**Kick-off: robotic lawn mower**

Our customer supplies garden machines to a large brand that reopens the price every year. It needs a battery robotic mower for private lawns that works inside a buried boundary wire. The docking station already exists and is not part of this job.

**Volume and cost:** 20,000 a year. Works cost at most €390 without the dock, with room to fall later.

**Work**
- Lawns up to 1,000 m²: sweep that area within 12 hours, charging included.
- Run 40 minutes per charge.
- Cut at least 200 mm wide. Height adjustable by hand from 25 to 50 mm or more.
- Climb 20° slopes.

**Size:** two must lie side by side on an 800 × 1,200 mm pallet, so at most 730 × 600 × 300 mm. At most 13 kg, for one person to carry.

**Dock:** its charging tongue is 34 mm wide and 80 mm long, with a live strip on each side, 85 to 115 mm above the lawn. It floats 5 mm sideways and gives 25.4 V, 2.5 A.

**Safety and abuse**
- EN 50636-2-107 applies. The mower must sense a bump from any side and being lifted. Blades must stand within 2 s of a stop or a lift.
- It must survive 230 N upward where it is carried, 230 N against the nose, 250 N on the stop control and 3 N m on the height control.
- IP44; it lives outdoors all season.
- It must report its position if it is carried off.

**Shop:** we mould plastics, press sheet, turn, mill and assemble electronics, with our own toolroom. Regular suppliers do castings, forgings, extrusions, rubber, springs, wire forms, headed parts, plating and heat treatment.

---

**What the slope and the lawn ask**

At the 13 kg limit the mower weighs 128 N. On 20°, with a tenth of the weight as rolling drag, it needs 128 × (0.34 + 0.094) = 56 N. On 204 mm wheels that is 2.8 N m at each of two driven wheels.

The lawn sets speed and width. Wheels at 32 rpm give 0.34 m/s, and a 220 mm cut then sweeps 0.075 m² each second, or about 180 m² in 40 minutes.

**Steering without shunting**

A steered axle on this 307 mm wheelbase, at 40° lock, turns about a point 307 / tan 40° = 366 mm away, so the mower would shunt at every wire. Two rear wheels driven opposite ways turn it on the spot, and two trailing casters carry the nose. The 410 mm track leaves room for a skirt outside the wheels within the 600 mm limit. The cutter lies between the axles, with its blade tips about 150 mm inside the skirt at each side.

**Small blades, small battery**

A fixed steel bar of 200 × 40 × 2 mm weighs 126 g and holds 12 J at 2,300 rpm, all of which can go into a stone or a foot. Three hinged blades of about 2.5 g hold some 0.6 J each and fold back. At 0.34 m/s each blade bites 0.34 / (38.3 × 3) = 3 mm, which suits daily trimming. A 28.8 W motor drives the disc directly, with no belt or gears.

The cost aim settles the pack. Six cells (21.6 V, 2.5 Ah) weigh about 0.4 kg; twelve would double the run but also the cell cost. As the mower docks by itself, I take six and charge often.

**One shell that feels bumps and lifting**

A sprung nose with switches misses side hits, and doesn't feel lifting. Instead the whole outer shell floats on three upright shafts. Each shaft's foot slides 6 mm every way in a pocket of the chassis, and a rubber boot centres it. At about 3 N/mm per boot, an estimate, full travel takes 3 × 3 × 6 = 54 N. The wheels push 2 × 3 / 0.102 = 59 N at rated torque, or 48 N after rolling drag, which moves the shell about 5 mm.

The shell also rises 10 mm up the shafts against springs. I estimate 80 N for that, springs and shell together, against 111 N of mower, so in a level lift the shell rises before the wheels leave the ground. Magnets work Hall sensors through the closed chassis roof. The stop button works the same way, with two sensors, so no wire pierces the roof there.

**Setting the height through a sealed roof**

A notched lever would need a long slot in the roof. A turning shaft needs one O-ring. The cutter motor sits in a cup that slides on two 8 mm rods, and a Tr16 × 4 screw lifts it from 20 to 60 mm in ten turns. The lead angle is atan(4 / 14π) = 5.2°, so friction in the acetal nut should hold it. Ten turns are hard to count, so small gears turn a dial less than once over the whole range.

Both end stops are on the screw, so jamming it puts no thrust on the roof. At 3 N m the 3 mm cross pin sees 3 / 0.012 = 250 N, or 35 MPa in shear. A rolling rubber bellows closes the floor round the cup.

**From gearbox to lawn**

Each bought gearmotor gives 3 N m rated at 26 rpm, and its drive is limited to 7 N m. A 12 × 24 mm ball bearing in the motor flange carries the wheel load, with a lip seal outside it.

A 10 mm hexagon straight into the plastic wheel would press it with about 25 MPa at 7 N m. A die-cast zinc hub widens the hexagon to 17 mm, and the pressure falls with the square of the width to 8.5 MPa. The wheel bolt pulls its washer onto the shaft's end, not onto plastic. The motors' screws likewise pull on steel sleeves.

**Two halves and a cord**

The chassis is a tub and a lid, joined at 140 mm above the lawn by twelve bolts. A 3 mm sponge cord lies in a groove 2 mm deep, so it is squeezed by a third. The tub is glass-filled polypropylene, chosen over nylon because it is a large moulding and the cost aim counts there. The lid takes the bolts' threads and is glass-filled nylon. The two shrink differently, so the 5 mm bolts pass 6 and 6.6 mm holes and one of the two dowel sockets is a slot.

**What 20,000 a year pays for**

That number carries injection moulds for shell, covers, chassis and wheels. Outer panels are ASA, for sunlight; the shell beneath is polypropylene. The tail grip, tabs and pockets inside the shell's hem would need lifters in the largest mould. I mould these five pieces apart and weld them on, which costs handling and puts a weld in the carrying path. Ribs of the shell therefore bear the grip's upward load: 230 N on seven of them is 33 N each.

The disc is pressed, blades and contacts are blanked, and the mount shafts and blade screws are headed. Height screw and cutter hub are turned from aluminium. Bearings, seals, motors, pack, switch, sounder and radio are bought. The radio sits high under the plastic lid, where no metal covers it.

**Wires that must not be caught**

The main board lies in the middle of the tub. Looms run along the tub's sides, and the coils' twisted pairs keep apart from the wheel motors' leads right up to their plugs, which stand on opposite edges of the board. The left coil's plug is only 30 mm from the cutter motor's, though, and the cutter motor's lead crosses close above that coil's pair. Whether the mower still senses the boundary wire with the cutter running is to be tested. The cutter's two leads have slack for 40 mm of lift. A rib on each side fences the looms off the moving cup, and six clips lead the front sensors' leads past it.

**Building and opening it**

The tub takes contacts, coil pods, cutter carrier, gearmotors, pack and board. The lid is built aside with sensors, display, keypad and mounts, plugged in and bolted down. Knob, casters and wheels follow, then the shell over its shafts, springs, nuts and covers. Hub, disc and blades go in last, from below.

Blades change from below with a hexagon key. A new pack means taking off the covers, three nuts, the shell, the height knob with its pin and dial, and twelve bolts. I accept that for a chassis with no battery door to seal.

**Check against the brief**

- Area: not shown. On level ground, with 80 minutes' charge, five cycles in 12 hours sweep some 1,150 m², overlaps counted. Random paths would cover only 1 − e^−1.15 = 68% of 1,000 m², so the mower must steer in lanes that lose under 13% to overlaps and turns. Full coverage is to be tested.
- Run time: met by calculation with a new pack; to be tested. At the full 63 W draw, 54 Wh lasts 51 minutes new, and 41 with a fifth of it lost to age. That is too near 40 to call met until the cell maker's ageing figures are in. Cells of 1.9 Ah cost less and charge in an hour, but their 41 Wh would last 39 minutes, a minute short, with no reserve for ageing.
- Cut: met, 220 mm wide against 200, and 20 to 60 mm high against 25 to 50. Long wet grass is to be tested; the cutter has only 0.12 N m.
- Slope: torque met, 2.5 N m needed at 11.3 kg against 3 N m. Grip on wet grass is to be tested.
- Size and mass: met, 655 × 535 × 270 mm within 730 × 600 × 300, and 11.3 kg within 13.
- Dock: met on paper. The contacts' mouth takes the tongue up to 7 mm off centre, and their tips press on both sides, 90 to 110 mm above the lawn where the live strips span 85 to 115.
- Carrying, 230 N: the grip lies behind the rear mounts, so these two take 230 × 470 / 299 = 362 N between them, or 90 N per guide screw. Screws, guides and the grip's weld are to be tested.
- Nose, 230 N: 77 N per mount if all three reach their stops together, up to 230 N if one does so first. Mounts and shell are to be tested.
- Stop control, 250 N: pressed in the middle, the button lands on the roof through its magnet post at 250 / 37 = 7 MPa. The roof there, and a press at the button's end, are to be tested.
- Height control, 3 N m: the pin holds, as even mild steel bears some 135 MPa in shear; the plastic knob and the screw's lower stop clip are to be tested.
- Bump and lift sensing: travel provided in every direction; to be tested.
- Blade stop: to be tested. Shorting the phases starts at 18.3 / 1.2 = 15 A. With a disc of 1.5 mm steel I estimate just under 2 s, with little margin. The disc is therefore 2 mm aluminium, which has 2 × 2.7 / (1.5 × 7.85) = 46% of that disc's inertia. The steel disc would make up about 85% of all the inertia that turns, so 0.85 × 0.46 + 0.15 = 54% is left, and I estimate about 1.1 s. The aluminium disc's strength against stones is to be tested.
- EN 50636-2-107, IP44 and position report: to be tested. The main switch cuts off the radio too, so a mower carried off while switched off can't report; the radio needs a feed ahead of the switch.
- All season outdoors: open. The shell's skirt and tail lie in the sun, so its polypropylene must be a UV-stabilised grade.
- Cost: not costed; a priced parts list has to show at most €390 before release. The six-cell pack, polypropylene tub, direct cutter drive and standard bearings serve it.

design.py (build123d, millimetres) builds the pieces and their assembly, and ends with product, the parts list, where each made piece names the folder of its shop programs. Its other words: bodies: what moves as one, the first standing still; joins: how the copies of a body hold; joints: a tree, each at 0 in the pose drawn; holds_by: the pair that keeps a setting, or hand, or load; stops: copies that meet at the end of a range; couples: gears, screws, belts and cables; rolls: how it runs on the floor; springs: their two ends; cables: drawn only; order: each copy with the way it comes from, and how far; show: about six seconds of the product at work; along: threaded on before the wire is fixed; slings: cloth or cord fast to two bodies; bends: pressed aside as the other moves; in_place: wound, tied or threaded where it sits; yearly: how many are made in a year; spec: the ratings, loads, sizes and flows of such a product; drives: what moves each axis; tools: tool points with their payload. Part 1 of 4:

FILE: design.py
"""Robotic lawn mower: a sealed chassis on two driven wheels and two casters, under a floating shell."""

import math
from bisect import bisect
from functools import cache
from itertools import accumulate

from build123d import *

# x runs from the nose to the tail, y across, z up from the lawn.

DRAFT, FINE_DRAFT = 1, 0.6

# ---- Skin. Rows of numbers are the control values of a fair curve from nose to tail.
LENGTH = 655
CROWN = (135, 231, 240, 306, 278, 200)  # height of the centre line
RIDGE_Y, RIDGE_FALL = 125, (10, 5, 4, 5)  # the top falls so far to the two ridges
FLANK_Y, FLANK = 235, (122, 168, 176, 205, 205, 165)  # height where the side covers end
HALF_WIDTH = (259, 259, 275, 262)
SIDE_LEAN = (0.10, 0.13, 0.27, 0.22)
SHOULDER = 26
NOSE_X, NOSE_R, NOSE_LEAN, NOSE_CORNER = 3, 540, 0.14, 180
TAIL_R, TAIL_CURL, TAIL_CORNER, TAIL_BLEND = 900, 205, 125, 40
ARCH_X, ARCH_Z, ARCH_FACE_R, ARCH_R, ARCH_EDGE_Y = 482, 104, 104, 132, 220
ARCH_LEAN, ARCH_CURL, ARCH_RISE = 0.045, 650, 0.14
CREASE_Z, CREASE_RISE, SKIRT_TUCK = 68, 0.032, 0.025  # the line below which the skirt tucks in
FAN_X, FAN_REACH, FAN_SECTIONS = 390, 100, 84  # the skin's sections fan out from a line under the lids

# ---- Shell and covers
SHELL_WALL, COVER_WALL, DECK_TOP, DECK_WALL, SEAM = 3.4, 2.4, 2.6, 3, 0.6
HEM = ((373, 55), (459, 57), (555, 63), (613, 67), (665, 73))  # x, z of the skirt's lower edge
HEM_Z = 54
SIDE_COVER = ((48, 133), (53, 125), (68, 124), (110, 127), (190, 129), (280, 131), (380, 131), (460, 130), (520, 128), (570, 124),
              (600, 123), (613, 127), (615, 140), (607, 170), (591, 197), (568, 212), (525, 216), (476, 215), (430, 214), (395, 220),
              (365, 230), (330, 236), (276, 238), (223, 237), (158, 232), (104, 218), (78, 198), (60, 168), (50, 145))
BONNET = ((34, 0), (36, 45), (43, 75), (63, 93), (120, 106), (206, 116), (280, 121), (380, 124), (464, 123), (520, 118), (548, 109),
          (558, 92), (564, 50), (567, 0))  # the three centre panels together
NOSE_PANEL = ((-20, -20), (56, -20), (58, 140), (106, 208), (95, 226), (94, 290), (-20, 290))
HOOD_END, LID_SEAM, HOOD_SLOT = 206, 381, (108, 134)
WINDOW_X = (226, 538)  # the opening under the two lids
BUMPER_TOP, BUMPER_PROUD, BUMPER_WALL, BUMPER_TUCK = 121, 3, 4, 5
BUMPER_RIB_Y = (118, *range(132, 193, 10))  # the nose screw lies between the first two
BUMPER_END = ((128, BUMPER_TOP), (159, 74), (167, HEM_Z - 1))
BUMPER_POCKET, BUMPER_GATE = (22, 32, 118, 129, 7), (17.5, 21, 8)  # x from, x to, y from, y to, depth; x from, x to, width
BOLT_RIBS = (4.8, 1.6, 1.2, 9)  # the ribbed seat of each bumper bolt: pitch, width, height, reach past the bolt
MOUTH = ((72, 80), (100, BUMPER_TOP))  # y, z of the charging mouth's corners
GRIP_X, GRIP_HALF, GRIP_CELLS, GRIP_ROWS, GRIP_Z, GRIP_RIB = 620, 65, 10, (632, 641), (72, 100), 2
TAIL_RIB_Y = 97
POCKET_X, POCKET_Y, POCKET_Z = (408, 434), 250, (57, 77)
TAB_X, TAB_Y, TAB_Z, TAB_HOLE = (201, 230), 219, (55, 72), (216, 228, 11)
KEY_T, KEY_DEPTH, KEY_TOP = 1.5, 1.5, 172  # ribs of the shell that locate grip, tabs and pockets and take their upward load
CLIP_WINDOWS = ((249, 216, 12, 12), (254, 166, 12, 12), (287, 204, 22, 10))  # x, y, length, width
KEYHOLE_D = 11
WELL_WALL, WELL_D, WIDE_WELL_D, WELL_DEPTH, SCREW_FLOAT = 2.5, 10, 14, 20, 1  # a side cover's end screws float so far each way along it
SIDE_SCREWS = ((84, 180), (305, 222), (585, 172))
HOOD_SCREW, HOOD_PEG, PEG_DEPTH, GROMMET = (62, 0), (188, 88), 12, (5, 8, 12, 1.5, 1.8)  # bore, hole, flange, panel, flange height
NOSE_SCREW, BUMPER_BOLT = (41, 125), (107, 214)  # the nose screw's well passes the chassis' corner in a slanting bump
BOSS_D, PILOT, CLEAR = 8, 3.4, 4.6  # for 4.2 thread-forming screws
SMALL_BOSS_D, SMALL_PILOT, SMALL_CLEAR = 6.4, 2.3, 3.2  # for 2.9
BOLT_BOSS_D, BOLT_PILOT, BOLT_CLEAR = 10, 4, 5.5  # for 5 mm flange bolts
LUG_CLEAR, FRONT_CLEAR = 6.6, 6  # the chassis bolts' holes allow for unlike shrinkage about the two dowels

# Lid hinges and magnet catches
HINGE_Z, HINGE_OFFSET, HINGE_PIN, LUG_Y, LUG_T, LID_OPEN = 242, 40, 4, 112, 3, 90
LID_HEEL = 26
RAIL_SCREWS = ((LID_SEAM - 13, 141), (LID_SEAM + 13, 141))
CATCH_X, CATCH_DEPTH, CATCH_WELL_D = (213, 549), 9, 12  # in a bump the front one stays clear of tower and dial
MAGNET_D, MAGNET_H, RING_MAGNET, KEEPER_H = 6, 3, (4, 10, 3), 2.6  # a screw's head is the keeper of each catch
LID_RIBS, GLUE, PRESS = (70, 105, 145), 0.1, 0.08

# ---- Stop button. Its front and rear edges are arcs of one radius.
BOW_R = 450
STOP_OPENING = (560, 628, 109)  # x from, x to, half width
STOP_HOUSING, STOP_HOUSING_TOP = (568, 618, 101), 226
BUTTON, BUTTON_CROWN, BUTTON_SHOULDER, BUTTON_TOP = (572, 606, 96), (582, 593, 82), 229, 247
BUTTON_POST, BUTTON_TRAVEL, BUTTON_GUIDE_Z = (584, 64), 4, 209
BUTTON_MAGNET, BUTTON_MAGNET_X, MAGNET_RECESS, STOP_SENSOR_X = (8, 5), 581.5, 0.3, 580
STOP_DROP = 9  # the stop sensors' board lies so far under the button's floor
BUTTON_SPRING = (10.6, 0.8, 18)  # outside, wire, fitted length
STOP_SCREW = (553, 50)

# ---- Floating mounts
BASE_TOP, HUMP_TOP = 149, 186
MOUNTS = ((165, 0, BASE_TOP), (464, 150, HUMP_TOP), (464, -150, HUMP_TOP))  # x, y, pocket floor
BUMP, LIFT = 6, 10
FOOT_W, FOOT_D, FOOT_H, SHANK_D, SHANK_H, STEM_D, STEM_H, STUD_H = 16, 21, 3.5, 10, 25, 8, 49, 60  # the foot is square: across flats, across corners
SLIDER_L, SLIDER_W, SLIDER_H = 24, 35, 7
GUIDE_T, GUIDE_SCREW_X, GUIDE_Z, BOOT_D = 4, 23.5, SLIDER_H + 0.3, 36
GUIDE_HALF, BOOT_FLANGE, RING_T, RING_RECESS = (GUIDE_SCREW_X + 5, 23), (40, 1.8), 4, 1.45  # the ring squeezes the boot's flange by a fifth
MOUNT_WELL_D, MOUNT_FLOOR = 23, 3
MOUNT_SPRING = (16.4, 1.2, STEM_H - SHANK_H - MOUNT_FLOOR)  # outside, wire, fitted length
# A lift sensor lies outboard of each mount, so that one of them rises 10 or more wherever the shell is picked up.
LIFT_SENSORS, LIFT_GAP = ((112, 0, BASE_TOP), (524, 141, HUMP_TOP), (524, -141, HUMP_TOP)), 4.5  # x, y, the chassis' face under the magnet
BUMP_SENSOR_X = 5  # the bump sensors lie so far behind their magnet, where its field changes by 1 mT a millimetre

# ---- Chassis. Outlines are halves, at positive y.
WALL, SPLIT, FLANGE_Z, LEDGE_Z = 3.5, 140, 136, 138.5
GASKET, GASKET_BED, GASKET_R, LIP, INNER_LIP = 3, 138, 1.8, 2.2, 1.8  # a square cord in a groove between two lips
DOWEL, DOWEL_W, DOWEL_TOP, SOCKET_Z = (310, 114), 8, 176, 146  # they meet 30 before the halves close, ahead of height screw and rods
DOWEL_PLAY = 0.4  # lets the chassis top settle on the guide rods
RIM = ((87, 27), (37, 27), (37, 62), (42, 94), (60, 117), (118, 122), (211, 124), (273, 155), (417, 158), (417, 187),
       (507, 187), (507, 160), (555, 161), (580, 135), (580, 62), (597, 48))
RAIL_Z, RAIL = 104, ((120, 60), (120, 115), (212, 117), (275, 148), (322, 149), (166, 60))
SHELF_Z, SHELF = 108, ((205, 96), (280, 146.5), (421, 151), (552, 154), (573, 131), (573, 92))
CHANNEL_Z, CHANNEL = 114, ((124, 78), (215, 106), (300, 112), (569, 112), (571, 58), (590, 44))
BELLY_Z, BELLY_X, BELLY_Y = 62, (364, 419, 500, 560), (46, 148)  # ramps and floor of the motor housings
BOX_X, BOX_Y, BRIDGE_R = (424, 500), 181, 34
CHIN_X, CHIN_Y, CHIN_Z = (93, 113, 150), 57, 84
HORN_X, HORN_Y, CHEEK = (43, 58), (33, 57), (75, 102, 40, 57)
POD_BLOCK, POD_BLOCK_Z = ((49, 54), (49, 91), (63, 110), (88, 110), (88, 54)), 112
POD, POD_D, POD_H, POD_EAR, POD_O_RING = (68.5, 83), 27, 16, 18, 25
LUGS = ((216, 134, 100), (304, 163, 90), (411, 166, 100), (513, 168, 80), (590, 79, 0))  # x, y, the way the lug points
GUSSETED, GUSSET = (0, 1, 4), (8.5, 2, 20)  # these lugs have a gusset each side of the bolt: offset, thickness, height
FRONT_BOLT, TERMINAL = (104, 84), (66.5, 44)
NOSE_RIBS = (((86, 68), (122, 68)), ((86, 100), (122, 100)), ((94, 55), (94, 100)))
COMB_Y, COMB_X, COMB_Z = range(63, 88, 8), 42.5, 124  # small ribs before the coil pods
BREATHER, BREATHER_D, DIMPLE, DIMPLE_D = (317, 84), 6, (362, 0), 12
SEAL_T, SEAL_M4, SEAL_M5, SMALL_CORD, SMALL_GROOVE = 1, (4.5, 7), (5.7, 10), 1.5, 1.15  # bonded seals and O-rings
LIMITER = (4.3, 5.6, 3, 7.4, 0.8)  # the motors' screws pull on these, not on plastic: bore, outside, length, flange, its thickness
LIMITER_PRESS, LOW_HEAD = 0.05, 2.8
TERMINAL_SLEEVE = (5.3, 8, 3)  # carries the bolt's load and the current through the floor
FENCE = (30, 67, 146)  # half length, y, top
LOOM_WAY = (231, 241, 100, 107)  # open down to the floor, where rail, shelf and channel meet: x from, x to, y from, y to
FLOOR_RIB_X, BELLY_RIB_X, RIB_TOP, RIB_T = (185, 225, 330, 349), (395, 520), 122, 2.2
CONTACT_T, CONTACT_Z, CONTACT_Y, CONTACT_R, CONTACT_TAB = 0.6, (90, 110), 31, 2, (16, 7)  # the tab, which lies between horn and cheek: width, reach past its bolt
CONTACT_PATH = ((TERMINAL[0] + CONTACT_TAB[0] / 2, CONTACT_Y), (43, CONTACT_Y), (43, 25), (55, 20), (86, 14))
# The chassis top
HUMP = ((212, 92), (275, 128), (427, 140), (427, 176), (497, 176), (497, 151), (550, 152), (570, 130), (570, 57), (588, 42))
TOWER, TOWER_TOP, CONSOLE, CONSOLE_TOP, TOP_WALL = (220, 328, 72), 212, (432, 537, 78), 222, 3.4
TOP_RIBS = (((250, 70), (250, 130)), ((285, 70), (285, 140)), ((375, 45), (375, 145)), ((415, 0), (415, 145)), ((503, 76), (503, 155)), ((326, 56), (434, 56)))
# Clips under the top lead the two front sensor leads past the carrier: x, y of the lead, the boss's face
P_CLIP, P_CLIPS = (4, 10, 1.2, 10), ((188, 56, 135), (266, 82, 171), (340, 82, 171))  # bore, width, band, reach to the screw

# ---- Drive wheels
AXLE_X, WHEEL_R, TRACK, WHEEL_W = 464, 102, 410, 32
TREAD_R, TYRE_T, DISH_R, SPOKES, WHEEL_WALL = 96, 4, 77, 18, 3
TREAD_LUGS = ((0, 12), (4.5, -12), (9, 4), (15, -4))  # angle within one pitch, place across the tread
TREAD_LUG, TREAD_BAND = (6, 7.5), (14, 1)  # a shallow band runs across the tread under each pair of outer lugs: width, depth
# Gearmotor and its flange
GEAR_D, GEAR_L, MOTOR_L, GEAR_PILOT, GEAR_PCD, SHAFT_D, SHAFT_HEX, HUB_HEX, HUB_L = 42, 48, 42, 24, 35, 12, 10, 17, 20
FLANGE_Y, FLANGE_W, FLANGE_T, FLANGE_DEPTH, FLANGE_BOLT, FLANGE_NOSE = 177.6, 54, 4, 8, 21, 26.8
FLANGE_SINK, AXLE_SEAT, HUB_BORE = FLANGE_DEPTH - LIMITER[2], 23.96, SHAFT_HEX + 0.04
SHAFT_CONE, SHAFT_CORNERS = (9.8, 3), 11  # the seal's lip passes over turned corners and climbs a 20 degree cone: its small end, length
SHAFT_SHOULDER = (TRACK - WHEEL_W) / 2 - FLANGE_Y + FLANGE_DEPTH
SHAFT_END = SHAFT_SHOULDER + HUB_L + WHEEL_WALL  # flush with the wheel's floor, so that the bolt pulls its washer on steel
LARGE_WASHER = (6.4, 18, 1.6)

# ---- Casters
SWIVEL, TRAIL, CASTER_R, CASTER_W, CASTER_WALL = (130, 150), 27, 50, 42, 3
ROD_D, ROD_BEND, ROD_REACH, ROD_ARM_Z, ROD_THREAD = 8, 10, 31, 107, 12
TOWER_Z, TOWER_D = (121, 150), 29
B608, B6901 = (8, 22, 7, 12.5), (12, 24, 6, 15.8)  # bore, outside, width, inner ring
CASTER_GAP, COLLAR_D, COLLAR_H = 8, 12, 3

# ---- Cutter, drawn at 35 mm cutting height
CUTTER_X, CUT_D, CUT_HEIGHT, CUT_RANGE, CUTTER_ANGLE = 274, 220, 35, (20, 60), -75
DISC_Z, DISC_R, DISC_T, DISC_FILLET, DISC_CONE = 31, 92, 2, 5, (19, 42, 16)  # top radius, foot radius, height
POCKET_AT, POCKET_CONE, PIVOT_R, BLADES = 96, (36, 45, 8), 80, 3
BLADE_W, BLADE_T, BLADE_TAIL, BLADE_BEVEL, BLADE_HOLE, BLADE_SWING = 18, 0.6, 8, 12, 6.2, 98
BLADE_L = round(math.sqrt((CUT_D / 2) ** 2 - (BLADE_W / 2) ** 2) - PIVOT_R, 1)
DISC_HOLE, DISC_PIN_R, CLINCH_HOLE, BLADE_SOCKET, BLADE_SPACER = 12, 14, 5.4, (4, 2.5), (4.3, 11, 3)
# Carrier and height screw
CUT_MOTOR_D, CUT_MOTOR_L, CUT_MOTOR_PCD, CUT_SHAFT_D, CUT_PILOT, CUT_HUB_H, CUT_HUB_BORE = 57, 43, 42, 10, 22, 22, 16
CARRIER_Z, CARRIER_D, CARRIER_WALL, SLEEVE_H, GUIDE_ROD_Y, CAP_SCREW_X = (74, 171), 69, 3, 26, 56, 43
DRUM_Z, DRUM_D, GUIDE_ROD, GUIDE_EYE, SKIRT = (106, 126), (74, 80), (8, 90, 118), 8.1, (32, 11)
DRUM_LIP, ARM_FILLET = (71.2, 3), 8  # the lip backs the carrier's cup when the disc meets a stone: bore, height
ROD_FLOAT = 1.6  # the guide rods' distance may differ by half of this between tub and chassis top
BELLOWS_WALL, CUFF_H, CUFF_T, CUFF_GRIP, CUFF_BEAD, TIE = 1.2, 7, 2, 0.3, (0.7, 1), (3.6, 1.2)  # beads keep the ties from sliding off
LEAD_D, LEAD_PITCH, JOURNAL_D, NUT_Z, KNOB_Z, KNOB_D = 16, 4, 12, (166, 180), (218.5, 236), 52  # Tr16 x 4
HEIGHT_RANGE = [z - CUT_HEIGHT for z in CUT_RANGE]
CLIP, CLIP_Z, COLLAR_Z = (9, 18.5, 1.1), NUT_Z[0] + HEIGHT_RANGE[0], NUT_Z[1] + HEIGHT_RANGE[1]  # the nut runs between a DIN 6799 clip and a collar
KNOB_PIN_Z, KNOB_SCREW_DEPTH, SET_SCREW_Z = 220.3, 7, 11.5  # the set screw passes under the bellows
# The height dial rings the knob; a pinion and a stepped idler turn it 336 degrees for the knob's ten turns
MODULE, BACKLASH, PINION_TEETH, IDLER_TEETH, GEAR_W, IDLER_PIN = 0.8, 0.16, 22, (37, 11), 3, 3.2
DIAL_TEETH, IDLER_Y = PINION_TEETH + sum(IDLER_TEETH), MODULE * (PINION_TEETH + IDLER_TEETH[0]) / 2
IDLER_RATIO, DIAL_RATIO = -PINION_TEETH / IDLER_TEETH[0], IDLER_TEETH[1] / DIAL_TEETH
PINION_Z, DIAL_R, DIAL_TOP, DIAL_WALL, DIAL_HOLE, POINTER_ANGLE = KNOB_Z[0] - GEAR_W, 42.4, 224, 2, 28, -90
KNOB_RIM, DIAL_PLAY = DIAL_TOP + 0.3, 0.75

# ---- Electrics
BATTERY, BATTERY_X, BATTERY_Z, BATTERY_POST = (70, 113, 22), 532, 120, (532, 61.5)
BATTERY_PAD, CLAMP_Z = (16, 100, 2), BATTERY_Z + BATTERY[2] + 1.4  # the pad is squeezed by 30 %
SOUNDER, SOUNDER_D = (345, -112), 16
MAIN_SWITCH, SWITCH_THROW = (482, -103), 90  # beside the console, under the keypad hatch; it has the sounder's bush
SWITCH_FLATS = 14.2  # two flats on its bush, and in its hole, keep the switch from turning
PCB_T = 1.6
MAIN_BOARD, MAIN_AT, MAIN_HOLES = (88, 184), (369, 0, 127), ((-39, 87), (-39, 0), (39, 36))
PANEL_BOARD, PANEL_AT, PANEL_HOLES = (84, 120), (480, 0, 208), ((-37, 55), (37, 55))
HALL_BOARD, HALL_HOLE, HALL_DROP, HALL_SENSOR_X = (16, 32), 12, 11, 5
DISPLAY, DISPLAY_X, WINDOW, KEYPAD_X, KEYPAD_SLOT_X = (42, 72, 6), 462, (32, 62), 509, 525.5
DISPLAY_PAD = (40, 70, 1)
PANE = (WINDOW[0] + 12, WINDOW[1] + 12, 4, 1)  # length, width, corner, thickness
RADIO, RADIO_AT, RADIO_EAR = (44, 60, 10), (375, 0, 175), 36
# Where the plugs stand on the main board
PLUGS = {"battery": (37, 16), "switch": (14, 14), "charge": (-37, 66), "right motor": (37, 54), "left motor": (37, -54), "cutter": (-37, -34),
         "cutter sensors": (-37, -14), "display": (37, -20), "radio": (-37, 14), "right coil": (-37, 46), "left coil": (-37, -64), "sounder": (-28, -86),
         "front bump": (-14, 86), "right bump": (0, 86), "right lift": (13, 86), "stop": (26, 86),
         "front lift": (-14, -86), "left bump": (0, -86), "left lift": (13, -86)}
PANEL_PLUG, KEYPAD_PLUG, DISPLAY_PLUG, HALL_PLUG = (-10, 45), (32, 0), (14, 0), (-4.5, 0)


# ======================================================================== Shared features

def fair(values, x):
    """A Bezier curve over the mower's length."""
    n, t = len(values) - 1, x / LENGTH
    return sum(math.comb(n, k) * t**k * (1 - t) ** (n - k) * v for k, v in enumerate(values))


def blend(a, b, r):
    """The larger of two distances, with their corner rounded over r."""
    return max(a, b) + max(r - abs(a - b), 0) ** 3 / (6 * r * r)


def slope(degrees):
    return math.tan(math.radians(degrees))


def both(*points):
    """The points and their mirror images in y."""
    return [(x, s * y, *rest) for x, y, *rest in points for s in ((1, -1) if y else (1,))]


def whole(half):
    """A closed outline from its half at positive y."""
    return [*half, *[(x, -y) for x, y in half[::-1] if y]]


def boss(d, z0, z1, draft=FINE_DRAFT, mode=Mode.ADD):
    """A round of diameter d at z0 that narrows toward z1 by its draft, at each active location."""
    radii = (d / 2, d / 2 - abs(z1 - z0) * slope(draft))
    with Locations((0, 0, (z0 + z1) / 2)):
        if draft:
            Cone(*(radii if z1 > z0 else radii[::-1]), abs(z1 - z0), mode=mode)
        else:
            Cylinder(d / 2, abs(z1 - z0), mode=mode)


def bore(d, z0, z1, draft=0):
    boss(d, z0, z1, draft, Mode.SUBTRACT)


def pilot(d, mouth, floor):
    """The cored hole for a thread-forming screw."""
    bore(d + 0.1, mouth, floor, FINE_DRAFT)


def outline(points, r=0, grow=0):
    """A polygon with corners of radius r, grown all round."""
    with BuildSketch() as sketch:
        turn = sum(a[0] * b[1] - a[1] * b[0] for a, b in zip(points, [*points[1:], points[0]]))
        Polygon(*(points if turn > 0 else points[::-1]), align=None)
        if grow:
            offset(amount=grow, kind=Kind.INTERSECTION)
        if r:
            fillet(sketch.vertices(), r)
    return sketch.face()


def oblong(x0, x1, y0, y1, r=0, grow=0):
    return outline([(x0, y0), (x1, y0), (x1, y1), (x0, y1)], r, grow)


def pad(face, z0, z1, draft=DRAFT):
    """The face at z0, drawn to z1 and narrowing by its draft."""
    block = Solid.extrude(face.moved(Pos(0, 0, z0)), (0, 0, z1 - z0))
    walls = [f for f in block.faces() if abs(f.normal_at().Z) < 0.5]
    return block.draft(walls, Plane((0, 0, z0), z_dir=(0, 0, z1 - z0)), draft) if draft else block


def rib(a, b, t, z0, z1, draft=FINE_DRAFT):
    """A wall from a to b, t thick at z0."""
    side = (Vector(b) - Vector(a)).normalized().rotate(Axis.Z, 90) * (t / 2)
    return pad(outline([tuple(p)[:2] for p in (Vector(a) + side, Vector(a) - side, Vector(b) - side, Vector(b) + side)]), z0, z1, draft)


def across(face, y0, y1):
    """A side view (x, z) drawn through from y0 to y1."""
    return Solid.extrude(face.moved(Plane.XZ.offset(-y0).location), (0, y1 - y0, 0))


def turned(*profile):
    """A half section (r, z) turned about z."""
    return Solid.revolve(outline(profile).moved(Plane.XZ.location), 360, Axis.Z)


def bow(x0, x1, half, r, grow=0):
    """A plan between two arcs of BOW_R, as the stop button has it."""
    with BuildSketch() as sketch:
        with Locations(Location((x1 - BOW_R, 0, 0), 180)):
            Circle(BOW_R + grow)
        with Locations(Location((x0 - BOW_R, 0, 0), 180)):
            Circle(BOW_R - grow, mode=Mode.SUBTRACT)
        with Locations((x0, 0)):
            Rectangle(200, 2 * (half + grow), mode=Mode.INTERSECT)
        fillet(sketch.vertices(), r + grow)
    return sketch.face()


# ======================================================================== The skin

def crease_z(x):
    return CREASE_Z + CREASE_RISE * x


def outside(x, y, z):
    """How far a point lies outside the skin: top, sides, nose, wheel arches and tail, blended into each other."""
    y, up, crown = abs(y), z - crease_z(x), fair(CROWN, x)
    dome = z - crown + fair(RIDGE_FALL, x) * (y / RIDGE_Y) ** 2
    flank = blend(y - RIDGE_Y + 15, 0, 30) / (FLANK_Y - RIDGE_Y + 15)
    fall = blend(crown - fair(FLANK, x) - fair(RIDGE_FALL, x) * (FLANK_Y / RIDGE_Y) ** 2, 0, 20)
    top = (dome + fall * flank**2) / math.hypot(1, fall * flank / 64, 0.3)
    side = y - fair(HALF_WIDTH, x)
    nose = NOSE_X + y * y / (2 * NOSE_R) + NOSE_LEAN * up - x
    body = blend(blend(side + 1.5 + fair(SIDE_LEAN, x) * up, nose, NOSE_CORNER), top, SHOULDER)
    radius = math.hypot(x - ARCH_X, max(z - ARCH_Z, 0))
    band = side + ARCH_LEAN * up + up * up / (2 * ARCH_CURL) + blend(radius - ARCH_FACE_R, 0, 12)
    arch = blend(blend(band, radius - ARCH_R - ARCH_RISE * (ARCH_EDGE_Y - y), 10), dome + 6 * blend(1 - 2 * flank, 0, 1), 10)
    joined = -blend(-body, -arch, 6 + 0.8 * blend(FLANK_Y + 10 - y, 0, 20) * min(1, y / FLANK_Y) ** 3)
    tail = (x - LENGTH + y * y / (2 * TAIL_R) + 0.03 * up + up * up / (2 * TAIL_CURL)) / math.hypot(1, up / TAIL_CURL)
    return blend(joined, tail, TAIL_BLEND + (TAIL_CORNER - TAIL_BLEND) / (1 + (up / 90) ** 4))


def on_skin(start, way, reach=420):
    """Where a line from inside leaves the skin, and the skin's normal there."""
    near, far = 0, reach
    for _ in range(18):
        mid = (near + far) / 2
        near, far = (mid, far) if outside(*(s + mid * w for s, w in zip(start, way))) < 0 else (near, mid)
    x, y, z = (s + near * w for s, w in zip(start, way))
    e = 0.5
    return Vector(x, y, z), Vector(outside(x + e, y, z) - outside(x - e, y, z), outside(x, y + e, z) - outside(x, y - e, z),
                                   outside(x, y, z + e) - outside(x, y, z - e)).normalized()


def skin_z(x, y):
    return round(on_skin((x, y, crease_z(x)), (0, 0, 1))[0].Z)


@cache
def fan(count=34):
    """Upright sections from the crease up over the shoulder, their points closest where the skin turns most."""
    sections = []
    for k in range(FAN_SECTIONS + 1):
        turn = math.pi * (k / FAN_SECTIONS + 0.07 * math.sin(2 * math.pi * k / FAN_SECTIONS))
        dx, dy = -math.cos(turn), round(math.sin(turn), 12)
        x = FAN_X + (FAN_REACH + 35) * dx
        start, low = (x, 35 * dy, crease_z(x)), math.atan(CREASE_RISE * dx)

        def point(share):
            rise = low + (math.pi / 2 - low) * share
            return on_skin(start, (dx * math.cos(rise), dy * math.cos(rise), math.sin(rise)))

        fine = [point(i / 70) for i in range(71)]
        run = [0, *accumulate((q - p).length + 45 * (m - n).length for (p, n), (q, m) in zip(fine, fine[1:]))]
        spots = [(min(bisect(run, s := run[-1] * i / count), 70) - 1, s) for i in range(count + 1)]
        sections.append([point((i + (s - run[i]) / (run[i + 1] - run[i])) / 70) for i, s in spots])
    return sections


@cache
def skin(depth=0):
    """The half at positive y of all that lies deeper than depth under the skin, but for the middle under the lids."""
    wires = []
    for section in fan():
        points = [p - n * depth for p, n in section[: len(section) - (depth == 0)]]
        outward = Vector(section[0][1].X, section[0][1].Y).normalized()
        floor = 44 - 2 * depth
        hem = points[0] + (outward * (slope(FINE_DRAFT) if depth else -SKIRT_TUCK) - Vector(0, 0, 1)) * (points[0].Z - floor)
        core = Vector(points[-1].X, points[-1].Y, floor) - outward * 2 * depth
        wires.append(Wire([Edge.make_spline(points, parameters=list(range(len(points)))), Edge.make_line(points[-1], core),
                           Edge.make_line(core, hem), Edge.make_line(hem, points[0])]))
    return Solid.make_loft(wires)


@cache
def crown_skin(depth=0):
    """The same under the two lids."""
    wires = []
    for x in range(HOOD_END - 20, 590, 18):
        points = [p - Vector(0, 0, depth / n.Z) for p, n in (on_skin((x, 14 * i, 80), (0, 0, 1)) for i in range(-10, 11))]
        feet = [Vector(p.X, p.Y, 100 - depth) for p in (points[-1], points[0])]
        wires.append(Wire([Edge.make_spline(points, parameters=list(range(21))), *Wire.make_polygon([points[-1], *feet, points[0]], close=False).edges()]))
    return Solid.make_loft(wires)


def panel(points, grow=0, draft=DRAFT):
    """A smooth plan outline, grown all round, as an upright body that widens toward the top."""
    line = Edge.make_spline([Vector(p) for p in points], periodic=True)
    way = 1 if Face(Wire([line])).normal_at().Z > 0 else -1
    spots = [(line.position_at(t), line.tangent_at(t)) for t in ((k + 2) % 128 / 128 for k in range(129))]
    rims = []
    for z in (112, 280):
        rim = [p + t.rotate(Axis.Z, -90 * way) * (grow + (z - 210) * slope(draft)) + Vector(0, 0, z) for p, t in spots]
        rims.append(Wire([Edge.make_spline(rim[k : k + 5], [spots[k][1], spots[k + 4][1]]) for k in range(0, 128, 4)]))
    return Solid.make_loft(rims, ruled=True)


# ======================================================================== The floating shell

def bumper_top(x):
    """The bumper's top rises toward its ends by its draft."""
    return BUMPER_TOP + (x - 64) * slope(FINE_DRAFT)


def mount_seat(floor):
    return floor + SHANK_H


def catch_z(x):
    return skin_z(x, 0) - CATCH_DEPTH


def lift_seats():
    """Where the lift magnets hang on the shell."""
    return [(x, y, z + LIFT_GAP + RING_MAGNET[2]) for x, y, z in LIFT_SENSORS]


def wells():
    """The shell's wells on one side: x, y, underside, floor, bore, hole (none where a screw cuts its thread)."""
    screwed = [(*p, skin_z(*p) - WELL_DEPTH) for p in (*SIDE_SCREWS, HOOD_SCREW)] + [(*p, HINGE_Z + HINGE_PIN / 2 + WELL_WALL) for p in RAIL_SCREWS]
    screwed.append((*NOSE_SCREW, bumper_top(NOSE_SCREW[0]) + WELL_WALL))
    peg_floor = skin_z(*HOOD_PEG) - PEG_DEPTH
    return ([(x, y, z - WELL_WALL, z, WELL_D, CLEAR) for x, y, z in screwed]
            + [(x, 0, catch_z(x) - KEEPER_H - 2, catch_z(x), CATCH_WELL_D, None) for x in CATCH_X]
            + [(x, y, z, z + WELL_WALL, WIDE_WELL_D, None) for x, y, z in lift_seats() if y >= 0]
            + [(*HOOD_PEG, peg_floor - GROMMET[3], peg_floor, WIDE_WELL_D, GROMMET[1])]
            + [(x, y, mount_seat(z), mount_seat(z) + MOUNT_FLOOR, MOUNT_WELL_D, STEM_D + 0.4) for x, y, z in MOUNTS if y >= 0])


def lid_window(grow=0):
    return pad(oblong(WINDOW_X[0] - grow, WINDOW_X[1] + grow, -150, 150), 20, 300, 0)


def front_notch(grow=0):
    """The side view of the bumper's place in the skirt."""
    (x0, _), (x1, z1), (x2, z2) = BUMPER_END
    with BuildSketch() as side:
        add(outline([(-30, 20), (x2 + 13, 20), (x2, z2), (x1, z1), (x0, bumper_top(x0)), (-30, bumper_top(-30))], grow=grow))
        fillet(side.vertices().sort_by(Axis.Y)[-1], 20 + grow)
    return side.face()


@cache
def hem_keys():
    """The keys of the tail grip, the tab and the pocket on one side. Each runs up until the wall leans over it."""
    def key(a, b, seat):
        return rib(a, b, KEY_T, seat - KEY_DEPTH, KEY_TOP, -0.5)
    tab_x, pocket_x = sum(TAB_X) / 2, sum(POCKET_X) / 2
    return ([key((GRIP_ROWS[0], y), (LENGTH + 5, y), GRIP_Z[1]) for y in (2 * k * GRIP_HALF / GRIP_CELLS for k in range(4))],
            key((tab_x, 252), (tab_x, 280), TAB_Z[1]), key((pocket_x, 260), (pocket_x, 280), POCKET_Z[1]))


@cache
def shell_pockets():
    """All that is sunk into the shell from above: the covers' beds, the openings and the wells."""
    with BuildPart() as beds:
        add([panel(SIDE_COVER, SEAM), pad(outline(NOSE_PANEL, grow=SEAM + 2), 270, 114)])
        add(skin(DECK_TOP), mode=Mode.SUBTRACT)
    with BuildPart() as middle:
        add(panel(whole(BONNET), SEAM))
        add(skin(DECK_TOP) - lid_window(), mode=Mode.SUBTRACT)
    with BuildPart() as holes:
        add(pad(bow(*STOP_OPENING, 14, 1), 260, GRIP_Z[1]))
        for x, y, under, floor, d, hole in wells():
            with Locations((x, y)):
                boss(d, floor, 280, -DRAFT)
                if d == MOUNT_WELL_D:
                    bore(STEM_D + 5, floor, under + STEM_H - SHANK_H - LIFT, FINE_DRAFT)  # the hub that slides on the shaft
                    boss(hole, under - 1, 280, 0)
                elif (x, y) in SIDE_SCREWS[::2]:
                    with BuildSketch(Plane.XY.offset(under - 1)):
                        SlotCenterToCenter(2 * SCREW_FLOAT, hole)
                    extrude(amount=WELL_WALL + 2)
                elif hole:
                    boss(hole, under - 1, floor + 1, 0)
                elif x in CATCH_X:
                    boss(MAGNET_D, floor - KEEPER_H, floor + 1, 0)
                    boss(SMALL_PILOT + 0.1, floor - KEEPER_H, floor - KEEPER_H - 7.2)
                else:
                    bore(SMALL_BOSS_D, floor, floor + 7, FINE_DRAFT)
        for x, y, length, width in CLIP_WINDOWS:
            add(pad(oblong(x - length / 2, x + length / 2, y - width / 2, y + width / 2, 1.5, -1.5), skin_z(x, y) + 12, skin_z(x, y) - 20))
        x, y, _, _ = CLIP_WINDOWS[-1]
        with Locations((x, y, skin_z(x, y))):
            boss(KEYHOLE_D, 12, -20, DRAFT)
    return [beds.part, middle.part, holes.part]


@cache
def shell_room():
    """The room inside the shell, less the wells, bosses and ribs that hang into it."""
    with BuildPart() as hanging:
        for x, y, under, floor, d, hole in wells():
            with Locations((x, y)):
                boss(d + 2 * WELL_WALL, under, 280, -DRAFT)
        with Locations(*[(x, 0, catch_z(x) - KEEPER_H) for x in CATCH_X]):
            boss(SMALL_BOSS_D, -1, -8.8)
        with Locations(*[p for p in lift_seats() if p[1] >= 0]):
            pilot(SMALL_PILOT, 0, 7.5)
        with Locations(BUMPER_BOLT):
            boss(BOLT_BOSS_D - 1, bumper_top(BUMPER_BOLT[0]), 180, -FINE_DRAFT)
            pilot(BOLT_PILOT, BUMPER_TOP - 1, skin_z(*BUMPER_BOLT) - 9)
        for x, y, length, width in CLIP_WINDOWS:
            add(pad(oblong(x - length / 2, x + length / 2, y - width / 2, y + width / 2, 3, 1.5 if length == width else 3), skin_z(x, y) + 12, skin_z(x, y) - 16))
        add(rib((STOP_OPENING[1], TAIL_RIB_Y), (LENGTH, TAIL_RIB_Y), 3.6, 185, 60))
        add([*hem_keys()[0], *hem_keys()[1:]])
    with BuildPart() as decks:
        add([panel(SIDE_COVER, SHELL_WALL + 1), pad(outline(NOSE_PANEL, grow=SHELL_WALL + 3), 270, 114)])
        add(panel(whole(BONNET), SHELL_WALL) - lid_window(-3))
        add(skin(DECK_TOP + DECK_WALL), mode=Mode.SUBTRACT)
    with BuildPart() as room:
        add(skin(SHELL_WALL))
        add(decks.part, mode=Mode.SUBTRACT)
        add(hanging.part, mode=Mode.SUBTRACT)
    return room.part


@cache
def shell_outside():
    with BuildPart() as body:
        add(skin())
        with BuildSketch() as below:
            with BuildLine():
                Spline(*HEM, tangents=((1, 0.005), (1, 0.13)))
                Polyline(HEM[-1], (HEM[-1][0], 20), (100, 20), (100, HEM_Z), (BUMPER_END[2][0], HEM_Z), HEM[0])
            make_face()
            add(front_notch(SEAM / 2))
        add(across(below.face(), -10, 300), mode=Mode.SUBTRACT)
        for pocket in shell_pockets():
            add(pocket, mode=Mode.SUBTRACT)
    return body.part


def make_shell():
    with BuildPart() as shell:
        add(shell_outside())
        add(shell_room(), mode=Mode.SUBTRACT)
        mirror(about=Plane.XZ)
    return shell.part


def cover_boss(x, y, floor):
    """A boss that hangs from a cover into one of the shell's wells."""
    with Locations((x, y)):
        boss(BOSS_D - 0.6, floor, skin_z(x, y) + 10, -FINE_DRAFT)
        pilot(PILOT, floor, skin_z(x, y) - 3.5)


@cache
def side_cover_stock():
    """What the skin cuts the side cover from: its plan above its underside, with its bosses and pegs."""
    with BuildPart() as stock:
        add(panel(SIDE_COVER))
        add(skin(COVER_WALL), mode=Mode.SUBTRACT)
        for x, y in SIDE_SCREWS:
            cover_boss(x, y, skin_z(x, y) - WELL_DEPTH)
        add([rib((x - length / 2 + 2.5, y), (x + length / 2 - 2.5, y), 2.2, skin_z(x, y) + 8, skin_z(x, y) - 14) for x, y, length, _ in CLIP_WINDOWS])
    return stock.part


@cache
def make_right_cover():
    with BuildPart() as cover:
        add(skin())
        add(side_cover_stock(), mode=Mode.INTERSECT)
    return cover.part


def make_left_cover():
    return mirror(make_right_cover(), Plane.XZ)


@cache
def nose_stock():
    with BuildPart() as stock:
        add(pad(outline(NOSE_PANEL, grow=2), 270, bumper_top(100) + SEAM))
        add([panel(SIDE_COVER, SEAM, -DRAFT / 2), panel(whole(BONNET), SEAM, -DRAFT / 2)], mode=Mode.SUBTRACT)
        add(skin(COVER_WALL), mode=Mode.SUBTRACT)
        cover_boss(*NOSE_SCREW, bumper_top(NOSE_SCREW[0]) + WELL_WALL)
    return stock.part


def make_nose_panel():
    with BuildPart() as nose:
        add(skin())
        add(nose_stock(), mode=Mode.INTERSECT)
        mirror(about=Plane.XZ)
    return nose.part


def centre_stock(x0, x1, underside):
    """A length of the centre panels' plan, above their underside."""
    with BuildPart() as stock:
        add(panel(whole(BONNET)))
        add(pad(oblong(x0, x1, -150, 150), 100, 300, 0), mode=Mode.INTERSECT)
        add(underside, mode=Mode.SUBTRACT)
    return stock.part


@cache
def hood_stock():
    with BuildPart() as stock:
        add(centre_stock(0, HOOD_END - SEAM, skin(COVER_WALL)))
        add(pad(oblong(*HOOD_SLOT, -1.5, 1.5, 1), 180, 215), mode=Mode.SUBTRACT)
        cover_boss(*HOOD_SCREW, skin_z(*HOOD_SCREW) - WELL_DEPTH)
        with Locations((*HOOD_PEG, skin_z(*HOOD_PEG) - PEG_DEPTH + GROMMET[4])):  # a peg that a rubber grommet grips
            boss(BOSS_D - 0.6, 0, 20, -FINE_DRAFT)
            boss(GROMMET[0] + 0.6, 0, -5.5)
            boss(GROMMET[0] + 0.6 - 11 * slope(FINE_DRAFT), -5.5, -7, 20)
            bore(2.6, -7, 7, FINE_DRAFT)
    return stock.part


@cache
def lid_stock(way):
    """way is -1 for the height lid, which opens at the front, and 1 for the keypad hatch."""
    hinge, catch, crown = LID_SEAM + way * HINGE_OFFSET, CATCH_X[way > 0], fair(CROWN, LID_SEAM)
    crown_r = RIDGE_Y**2 / (2 * fair(RIDGE_FALL, LID_SEAM))
    # The lug's heel meets a finger of the rail when the lid stands open.
    lug = [(-22, 30), (44, 30), (42, 7), (6.2, 3.5), (6, -6), (-HINGE_PIN / 2, -6), (-HINGE_PIN / 2 - 0.25, -LID_HEEL), (-11, -LID_HEEL)]
    with BuildPart() as stock:
        add(centre_stock(*((LID_SEAM + SEAM, LENGTH) if way > 0 else (HOOD_END + SEAM, LID_SEAM - SEAM)), crown_skin(COVER_WALL)))
        bevel = outline([(LID_SEAM, crown + 1), (LID_SEAM - 3, crown - 7), (LID_SEAM + 3, crown - 7)]).moved(Plane.XZ.location)
        axis = Axis((0, 0, crown - crown_r), (1, 0, 0))
        add(Solid.revolve(bevel.rotate(axis, -6), 12, axis), mode=Mode.SUBTRACT)
        for y in (LUG_Y + LUG_T / 2, -LUG_Y - LUG_T / 2):
            add(across(outline([(hinge + way * u, HINGE_Z + v) for u, v in lug]), y - 3, y + 3)
                & rib((hinge - 50, y), (hinge + 50, y), LUG_T + 0.6, HINGE_Z + 31, HINGE_Z - LID_HEEL - 1))
        with Locations(*[Location((hinge, s * LUG_Y, HINGE_Z), (90, 0, 0)) for s in (1, -1)]):
            bore(HINGE_PIN + 0.3, -5, 5)
        with Locations((catch, 0, catch_z(catch))):
            boss(MAGNET_D + 3, 0, 20, -DRAFT)
            bore(MAGNET_D + GLUE, 0, MAGNET_H)
            bore(MAGNET_D - 1.5, 0, CATCH_DEPTH - 3.5, DRAFT)
        add([rib((x, -100), (x, 100), 1.6, skin_z(x, 0) + 1, skin_z(x, 0) - 9) for x in (LID_SEAM + way * d for d in LID_RIBS)])
    return stock.part


def make_front_hood():
    with BuildPart() as hood:
        add(skin())
        add(hood_stock(), mode=Mode.INTERSECT)
        mirror(about=Plane.XZ)
    return hood.part


def lid(way):
    with BuildPart() as cover:
        add(crown_skin())
        add(lid_stock(way), mode=Mode.INTERSECT)
    return cover.part


def make_height_lid():
    return lid(-1)


def make_keypad_hatch():
    return lid(1)


def make_hinge_rail():
    """Carries one end of both lids. Its origin lies on the seam, level with the pins."""
    arm_y, t, finger = LUG_Y + LUG_T + 0.8, HINGE_PIN / 2, HINGE_OFFSET + LID_HEEL
    half = [(0, 126), (HINGE_OFFSET - 4, 126), (HINGE_OFFSET - 4, arm_y), (finger - 6, arm_y), (finger - 6, LUG_Y - 2),
            (finger, LUG_Y - 2), (finger, 123), (HINGE_OFFSET - 2, 135), (18, 147)]
    screws = [(x - LID_SEAM, y) for x, y in RAIL_SCREWS]
    with BuildPart() as rail:
        plan = outline([*half[1:], *[(-x, y) for x, y in half[:0:-1]]], 1)
        add([pad(plan, 0, t), pad(plan, 0, -t)])
        with Locations(*[Location((s * HINGE_OFFSET, 0, 0), (-90, 0, 0)) for s in (1, -1)]):
            boss(HINGE_PIN - 0.1, LUG_Y - 1.5, arm_y + 1, 0)
        for x, y in screws:  # a rib carries the finger's moment to each screw
            way = math.copysign(1, x)
            add(rib((x, y), (way * (finger - 4), 120.5), 2.8, 0, -10))
        with Locations(*screws):
            boss(BOSS_D, 0, -10)
            pilot(PILOT, t, -10)
    return rail.part


def bumper_form(levels):
    """A body on the skin's plan: each level is the height where the plan is read, its own height, and how far it stands proud."""
    wires = []
    for read_z, z, proud in levels:
        hits = [on_skin((200, 0, read_z), (-math.cos(a), math.sin(a), 0)) for a in (math.radians(3.6 * k) for k in range(-25, 26))]
        points = [p + Vector(n.X, n.Y).normalized() * proud(abs(n.X)) for p, n in hits]
        points = [Vector(p.X, p.Y, z(p.X)) for p in points]
        wires.append(Wire([Edge.make_spline(points, parameters=list(range(51))), Edge.make_line(points[-1], points[0])]))
    return Solid.make_loft(wires, ruled=True)


def bumper_hem(x):
    return HEM_Z + 1 - x * slope(FINE_DRAFT)


def bumper_body(inset=0):
    """The bumper's outside; with an inset, the room in it, which is open below."""
    crease, proud, drop = CREASE_Z + 3, BUMPER_PROUD - inset, inset / BUMPER_WALL
    return bumper_form([(crease, lambda x: bumper_hem(x) - drop, lambda facing: proud - 1.5 - BUMPER_TUCK * facing**2),
                        (crease, lambda x: crease, lambda facing: proud),
                        (BUMPER_TOP - 3, lambda x: bumper_top(x) - 3 - drop, lambda facing: proud),
                        (BUMPER_TOP, lambda x: bumper_top(x) - inset, lambda facing: proud - 3 + 2 * drop)])


def mouth(grow=0):
    """The charging mouth, wider toward the front by its draft."""
    (y0, z0), (y1, z1) = MOUTH
    flare = (y1 - y0) / (z1 - z0)
    front = outline([(-y0, z0), (y0, z0), (y1 + 20 * flare, z1 + 20), (-y1 - 20 * flare, z1 + 20)], 8 + grow, grow)
    return pad(front, -5, 60).moved(Plane.YZ.location)

def bumper_room(wall=BUMPER_WALL):
    """The upper lip carries the screws, and the lower one guards the nose."""
    (x, y), bolt_y = NOSE_SCREW, BUMPER_BOLT[1]
    upper = outline(whole([(20, 0), (23, 60), (29, y - 16), (x + 8, y - 9), (x + 9, 150), (62, 185), (85, bolt_y - 9), (210, bolt_y - 7)]))
    lower = outline(whole([(21, 0), (26, 70), (38, 134), (-10, 135)]))
    with BuildPart() as room:
        add(bumper_body(wall))
        add(mouth(wall), mode=Mode.SUBTRACT)
        for y in BUMPER_RIB_Y:
            x = round(on_skin((200, y, BUMPER_TOP - 12), (-1, 0, 0))[0].X) - 4
            add([rib((s * y, BUMPER_TOP - 12), (s * y, BUMPER_TOP + 4), 2.2, x, x + 40).moved(Plane.YZ.location) for s in (1, -1)], mode=Mode.SUBTRACT)
        add(pad(upper, MOUTH[0][1] - 8, 130, 0))
        add(pad(lower, 40, 70, 0) & across(outline([(-20, 30), (60, 30), (60, bumper_hem(60) + wall), (-20, bumper_hem(-20) + wall)]), -150, 150), mode=Mode.SUBTRACT)
        x0, x1, y0, y1, depth = BUMPER_POCKET
        add([pad(oblong(s * (y0 - 2.5), s * (y1 + 2.5), HEM_Z + 2, HEM_Z + depth + 4), 10, x1 + 2.5, FINE_DRAFT).moved(Plane.YZ.location) for s in (1, -1)], mode=Mode.SUBTRACT)
        (pitch, width, height, reach), bolt_x = BOLT_RIBS, BUMPER_BOLT[0]
        for y in (s * (bolt_y + k * pitch) for s in (1, -1) for k in range(-1, 3)):
            x = round(on_skin((200, y, BUMPER_TOP - wall), (-1, 0, 0))[0].X) - 6
            side = outline([(x, BUMPER_TOP + 2), (x, bumper_top(x) - wall - height), (bolt_x + reach, bumper_top(bolt_x + reach) - wall - height), (bolt_x + reach, BUMPER_TOP + 2)])
            add(across(side, y - 3, y + 3) & rib((y, BUMPER_TOP - 9), (y, BUMPER_TOP + 4), width + 0.5, x, bolt_x + reach + 1, 0.5).moved(Plane.YZ.location), mode=Mode.SUBTRACT)
    return room.part


def bumper_pockets():
    """Two square pockets in the lower lip."""
    x0, x1, y0, y1, depth = BUMPER_POCKET
    return [pad(outline([(x0, s * y0), (x1, s * y0), (x1, s * y1), (x0 + 3, s * y1)], 1), HEM_Z - 1, HEM_Z + 1 + depth) for s in (1, -1)]


def gate_pad():
    """A pad under the middle of the lower lip takes the gate, out of sight."""
    x0, x1, width = BUMPER_GATE
    return pad(oblong(x0, x1, -width / 2, width / 2), bumper_hem(BUMPER_END[2][0]) - 0.1, HEM_Z + 2, 0)


def bumper_place():
    return across(front_notch(-SEAM / 2).moved(Pos(0, SEAM)), -300, 300)


def make_bumper():
    with BuildPart() as bumper:
        add(bumper_body())
        add(bumper_place(), mode=Mode.INTERSECT)
        add([bumper_room(), mouth(), *bumper_pockets()], mode=Mode.SUBTRACT)
        add(gate_pad())
        with Locations(*both(NOSE_SCREW, BUMPER_BOLT)):
            bore(BOLT_CLEAR, 112, 130)
    return bumper.part


@cache
def make_right_tab():
    """A tab inside the hem. The moulds have no lifters, so it is moulded apart and welded on"""
    (x0, x1), (x, y, d), (z, top) = TAB_X, TAB_HOLE, TAB_Z
    with BuildPart() as tab:
        add(pad(oblong(x0, x1, TAB_Y, 280, 6), z, top))
        add([pad(oblong(x0 + 2, x1 - 2, TAB_Y + 2, 255, 4), z + 3, top + 3, -DRAFT), hem_keys()[1]], mode=Mode.SUBTRACT)
        add(skin(SHELL_WALL), mode=Mode.INTERSECT)
        with Locations((x, y)):
            bore(d, z, z + 3)
    return tab.part


def make_left_tab():
    return mirror(make_right_tab(), Plane.XZ)


@cache
def make_right_pocket():
    """A small box inside the hem beside the wheel; it is moulded apart and welded on"""
    (x0, x1), (z0, z1) = POCKET_X, POCKET_Z
    with BuildPart() as hollow:
        add(pad(oblong(x0 + 2, x1 - 2, POCKET_Y + 2, 280, 1), z0, z1 - 3))
        add(skin(SHELL_WALL + 1.5), mode=Mode.INTERSECT)
    with BuildPart() as pocket:
        add(pad(oblong(x0, x1, POCKET_Y, 285, 3), z0, z1))
        add(skin(SHELL_WALL), mode=Mode.INTERSECT)
        add([hollow.part, hem_keys()[2]], mode=Mode.SUBTRACT)
    return pocket.part


def make_left_pocket():
    return mirror(make_right_pocket(), Plane.XZ)


def make_tail_grip():
    """A grid of ribs that bears up against seven keys of the shell. It is moulded apart and welded on by its back wall"""
    (z0, z1), pitch, back, edge = GRIP_Z, 2 * GRIP_HALF / GRIP_CELLS, LENGTH - 6.2, GRIP_HALF - GRIP_RIB / 2
    with BuildPart() as grip:
        add(pad(oblong(GRIP_X, LENGTH + 5, -5, GRIP_HALF + GRIP_RIB / 2), z0, z1, FINE_DRAFT))
        add(pad(outline([(GRIP_X + 3.5, -4), (back, -4), (back - 0.5, edge / 2), (back - 2.4, edge), (GRIP_X + 3.5, edge)]), z0, z1, -FINE_DRAFT), mode=Mode.SUBTRACT)
        add([rib((GRIP_X + 1, k * pitch), (LENGTH, k * pitch), GRIP_RIB, z0, z1) for k in range(GRIP_CELLS // 2)])
        add([rib((x, -3), (x, GRIP_HALF), GRIP_RIB, z0, z1 - 10) for x in GRIP_ROWS])
        add(hem_keys()[0], mode=Mode.SUBTRACT)
        add(skin(SHELL_WALL), mode=Mode.INTERSECT)
        mirror(about=Plane.XZ)
    return grip.part


# ======================================================================== Chassis

def pan(points, z0, z1, r, edge, inset=0, draft=1.5):
    """A drafted block from z0 to z1 with corners of radius r and a rounded far edge; with an inset, the room in it."""
    up = 1 if z1 > z0 else -1
    with BuildPart() as block:
        add(pad(outline(points, max(r - inset, edge - inset + 1.5), -inset), z0, z1 - up * inset, draft))
        fillet(block.edges().group_by(Axis.Z)[-1 if up > 0 else 0], max(edge - inset, 0.8))
    return block.part


def pillow(side, plan, draft, r, inset):
    """The common part of a side view and a drafted plan, with all edges rounded by r."""
    with BuildPart() as body:
        add(across(outline(side, grow=-r), -200, 200))
        add(pad(outline(plan, grow=-r), 150, 50, draft), mode=Mode.INTERSECT)
        offset(amount=r - inset, kind=Kind.ARC)
    return body.part


def tub_bodies(inset=0):
    """The tub's hollow bodies on one side; with the wall as inset, their rooms."""
    top = FLANGE_Z + 1 + inset
    (x0, x1, x2, x3), (y0, y1) = BELLY_X, BELLY_Y
    belly = pillow([(x0, 132), (x0, RAIL_Z + 5), (x1, BELLY_Z), (x2, BELLY_Z), (x3, RAIL_Z + 5), (x3, 132)],
                   [(x0 - 20, 84), (x1 - 8, y0 - 10), (x2 + 10, y0 - 10), (x3 + 20, 78), (x3 + 20, 190), (x0 - 20, 190)], 18, 9, inset)
    belly &= pad(outline([(300, 0), (300, y1 - 2), (x3 - 10, y1 + 4), (x3 + 9, y1 - 19), (x3 + 9, 0)], 12 - inset, -inset), top, 50, 1.5)
    box = outline([(BOX_X[0], top + 9), (BOX_X[0] + 1.4, BELLY_Z + 1.5), (BOX_X[1] - 1.4, BELLY_Z + 1.5), (BOX_X[1], top + 9)], 5 - inset, -inset)
    box = across(box, 120 + inset, BOX_Y) & (pad(oblong(400, 520, 100, BOX_Y - 3), top, 50, FINE_DRAFT) if inset else pad(oblong(400, 520, 100, 200), top, 50, 0))
    r = BRIDGE_R - inset
    with BuildSketch() as bridge:
        with Locations((AXLE_X - 2, CHANNEL_Z - 4)):
            Circle(r)
        add(outline([(AXLE_X - 2 + s * (r + k), CHANNEL_Z - 4 + z) for s, k, z in ((-1, -0.2, -3), (1, -0.2, -3), (1, 0.8, 36), (-1, 0.8, 36))]))
        add(oblong(400, 520, 130, 160), mode=Mode.SUBTRACT)
    chin = pillow([(CHIN_X[0] - 10, 160), (CHIN_X[0] - 10, CHIN_Z), (CHIN_X[1], CHIN_Z), (CHIN_X[2] + 5, CHANNEL_Z + 4), (CHIN_X[2] + 5, 160)],
                  whole([(CHIN_X[0], CHIN_Y), (CHIN_X[2] + 20, CHIN_Y)]), DRAFT, 5, inset) & pad(oblong(0, 200, -90, 90), 50, top, 0)
    horn, cheek = ([(a, c), (b, c), (b, d), (a, d)] for a, b, c, d in ((*HORN_X, *HORN_Y), CHEEK))
    return [pan(RAIL, top, RAIL_Z, 9, 5, inset), pan(SHELF, top, SHELF_Z, 12, 5, inset), pan(whole(CHANNEL), top, CHANNEL_Z, 10, 5, inset), belly, box, across(bridge.face(), -10, 78 - inset), chin,
            pan(horn, top, CHIN_Z, 7, 4, inset, DRAFT), pan(cheek, top, CHIN_Z, 6, 3, inset, DRAFT), pan(POD_BLOCK, top, POD_BLOCK_Z, 7, 4, inset)]


def lug_plan(x, y, way, grow=0):
    return outline([(-22, -24), (10, -8), (10, 8), (-22, 24)], 3 + grow, grow).moved(Location((x, y, 0), way))


def flange_plan():
    with BuildSketch() as plan:
        add(outline(whole(RIM), 4))
        add([lug_plan(x, s * y, s * way) for x, y, way in LUGS for s in (1, -1)])
    return plan.face()


def chassis_bolts():
    return both(FRONT_BOLT, *[(x, y) for x, y, _ in LUGS])


def flange_bolts():
    """x, z of the four bolts of a gearmotor's flange."""
    return [(AXLE_X + a * FLANGE_BOLT, WHEEL_R + b * FLANGE_BOLT) for a in (1, -1) for b in (1, -1)]


def holes_at(centre, holes):
    return [(centre[0] + x, centre[1] + y) for x, y in both(*holes)]


def gussets(x, y, way):
    offset_y, t, height = GUSSET
    side = outline([(-19, FLANGE_Z + 1), (-19, FLANGE_Z - height), (-14, FLANGE_Z - height), (1, FLANGE_Z - 4), (1, FLANGE_Z + 1)])
    return [(rib((-19, s * offset_y), (0, s * offset_y), t + 0.4, FLANGE_Z + 1, FLANGE_Z - height - 1) & across(side, -12, 12)).moved(Location((x, y, 0), way)) for s in (1, -1)]


def dowel_width(z):
    return DOWEL_W + 2 * (DOWEL_TOP - z) * slope(FINE_DRAFT)


def dowel():
    """A cross of two ribs, turned to a pointed round"""
    cross = [rib(a, b, 3.2, SHELF_Z + 1, DOWEL_TOP) for a, b in (((-7, 0), (7, 0)), ((0, -7), (0, 7)))]
    return (cross[0] + cross[1]) & turned((0, SHELF_Z), (dowel_width(SHELF_Z) / 2, SHELF_Z), (dowel_width(DOWEL_TOP - 4) / 2, DOWEL_TOP - 4), (2, DOWEL_TOP), (0, DOWEL_TOP))


def rim_line(inset):
    return outline(whole(RIM), GASKET_R, -inset)


def drum_bore():
    """The room for the carrier's cup; a cone leads it into the lip at the drum's foot"""
    (foot, top), r, lip_r, lip_h = DRUM_Z, DRUM_D[0] / 2, DRUM_LIP[0] / 2, DRUM_LIP[1]
    return turned((0, foot), (lip_r, foot), (lip_r + lip_h * slope(DRAFT), foot + lip_h), (r, foot + 2 * lip_h), (r + 0.25, top), (0, top))
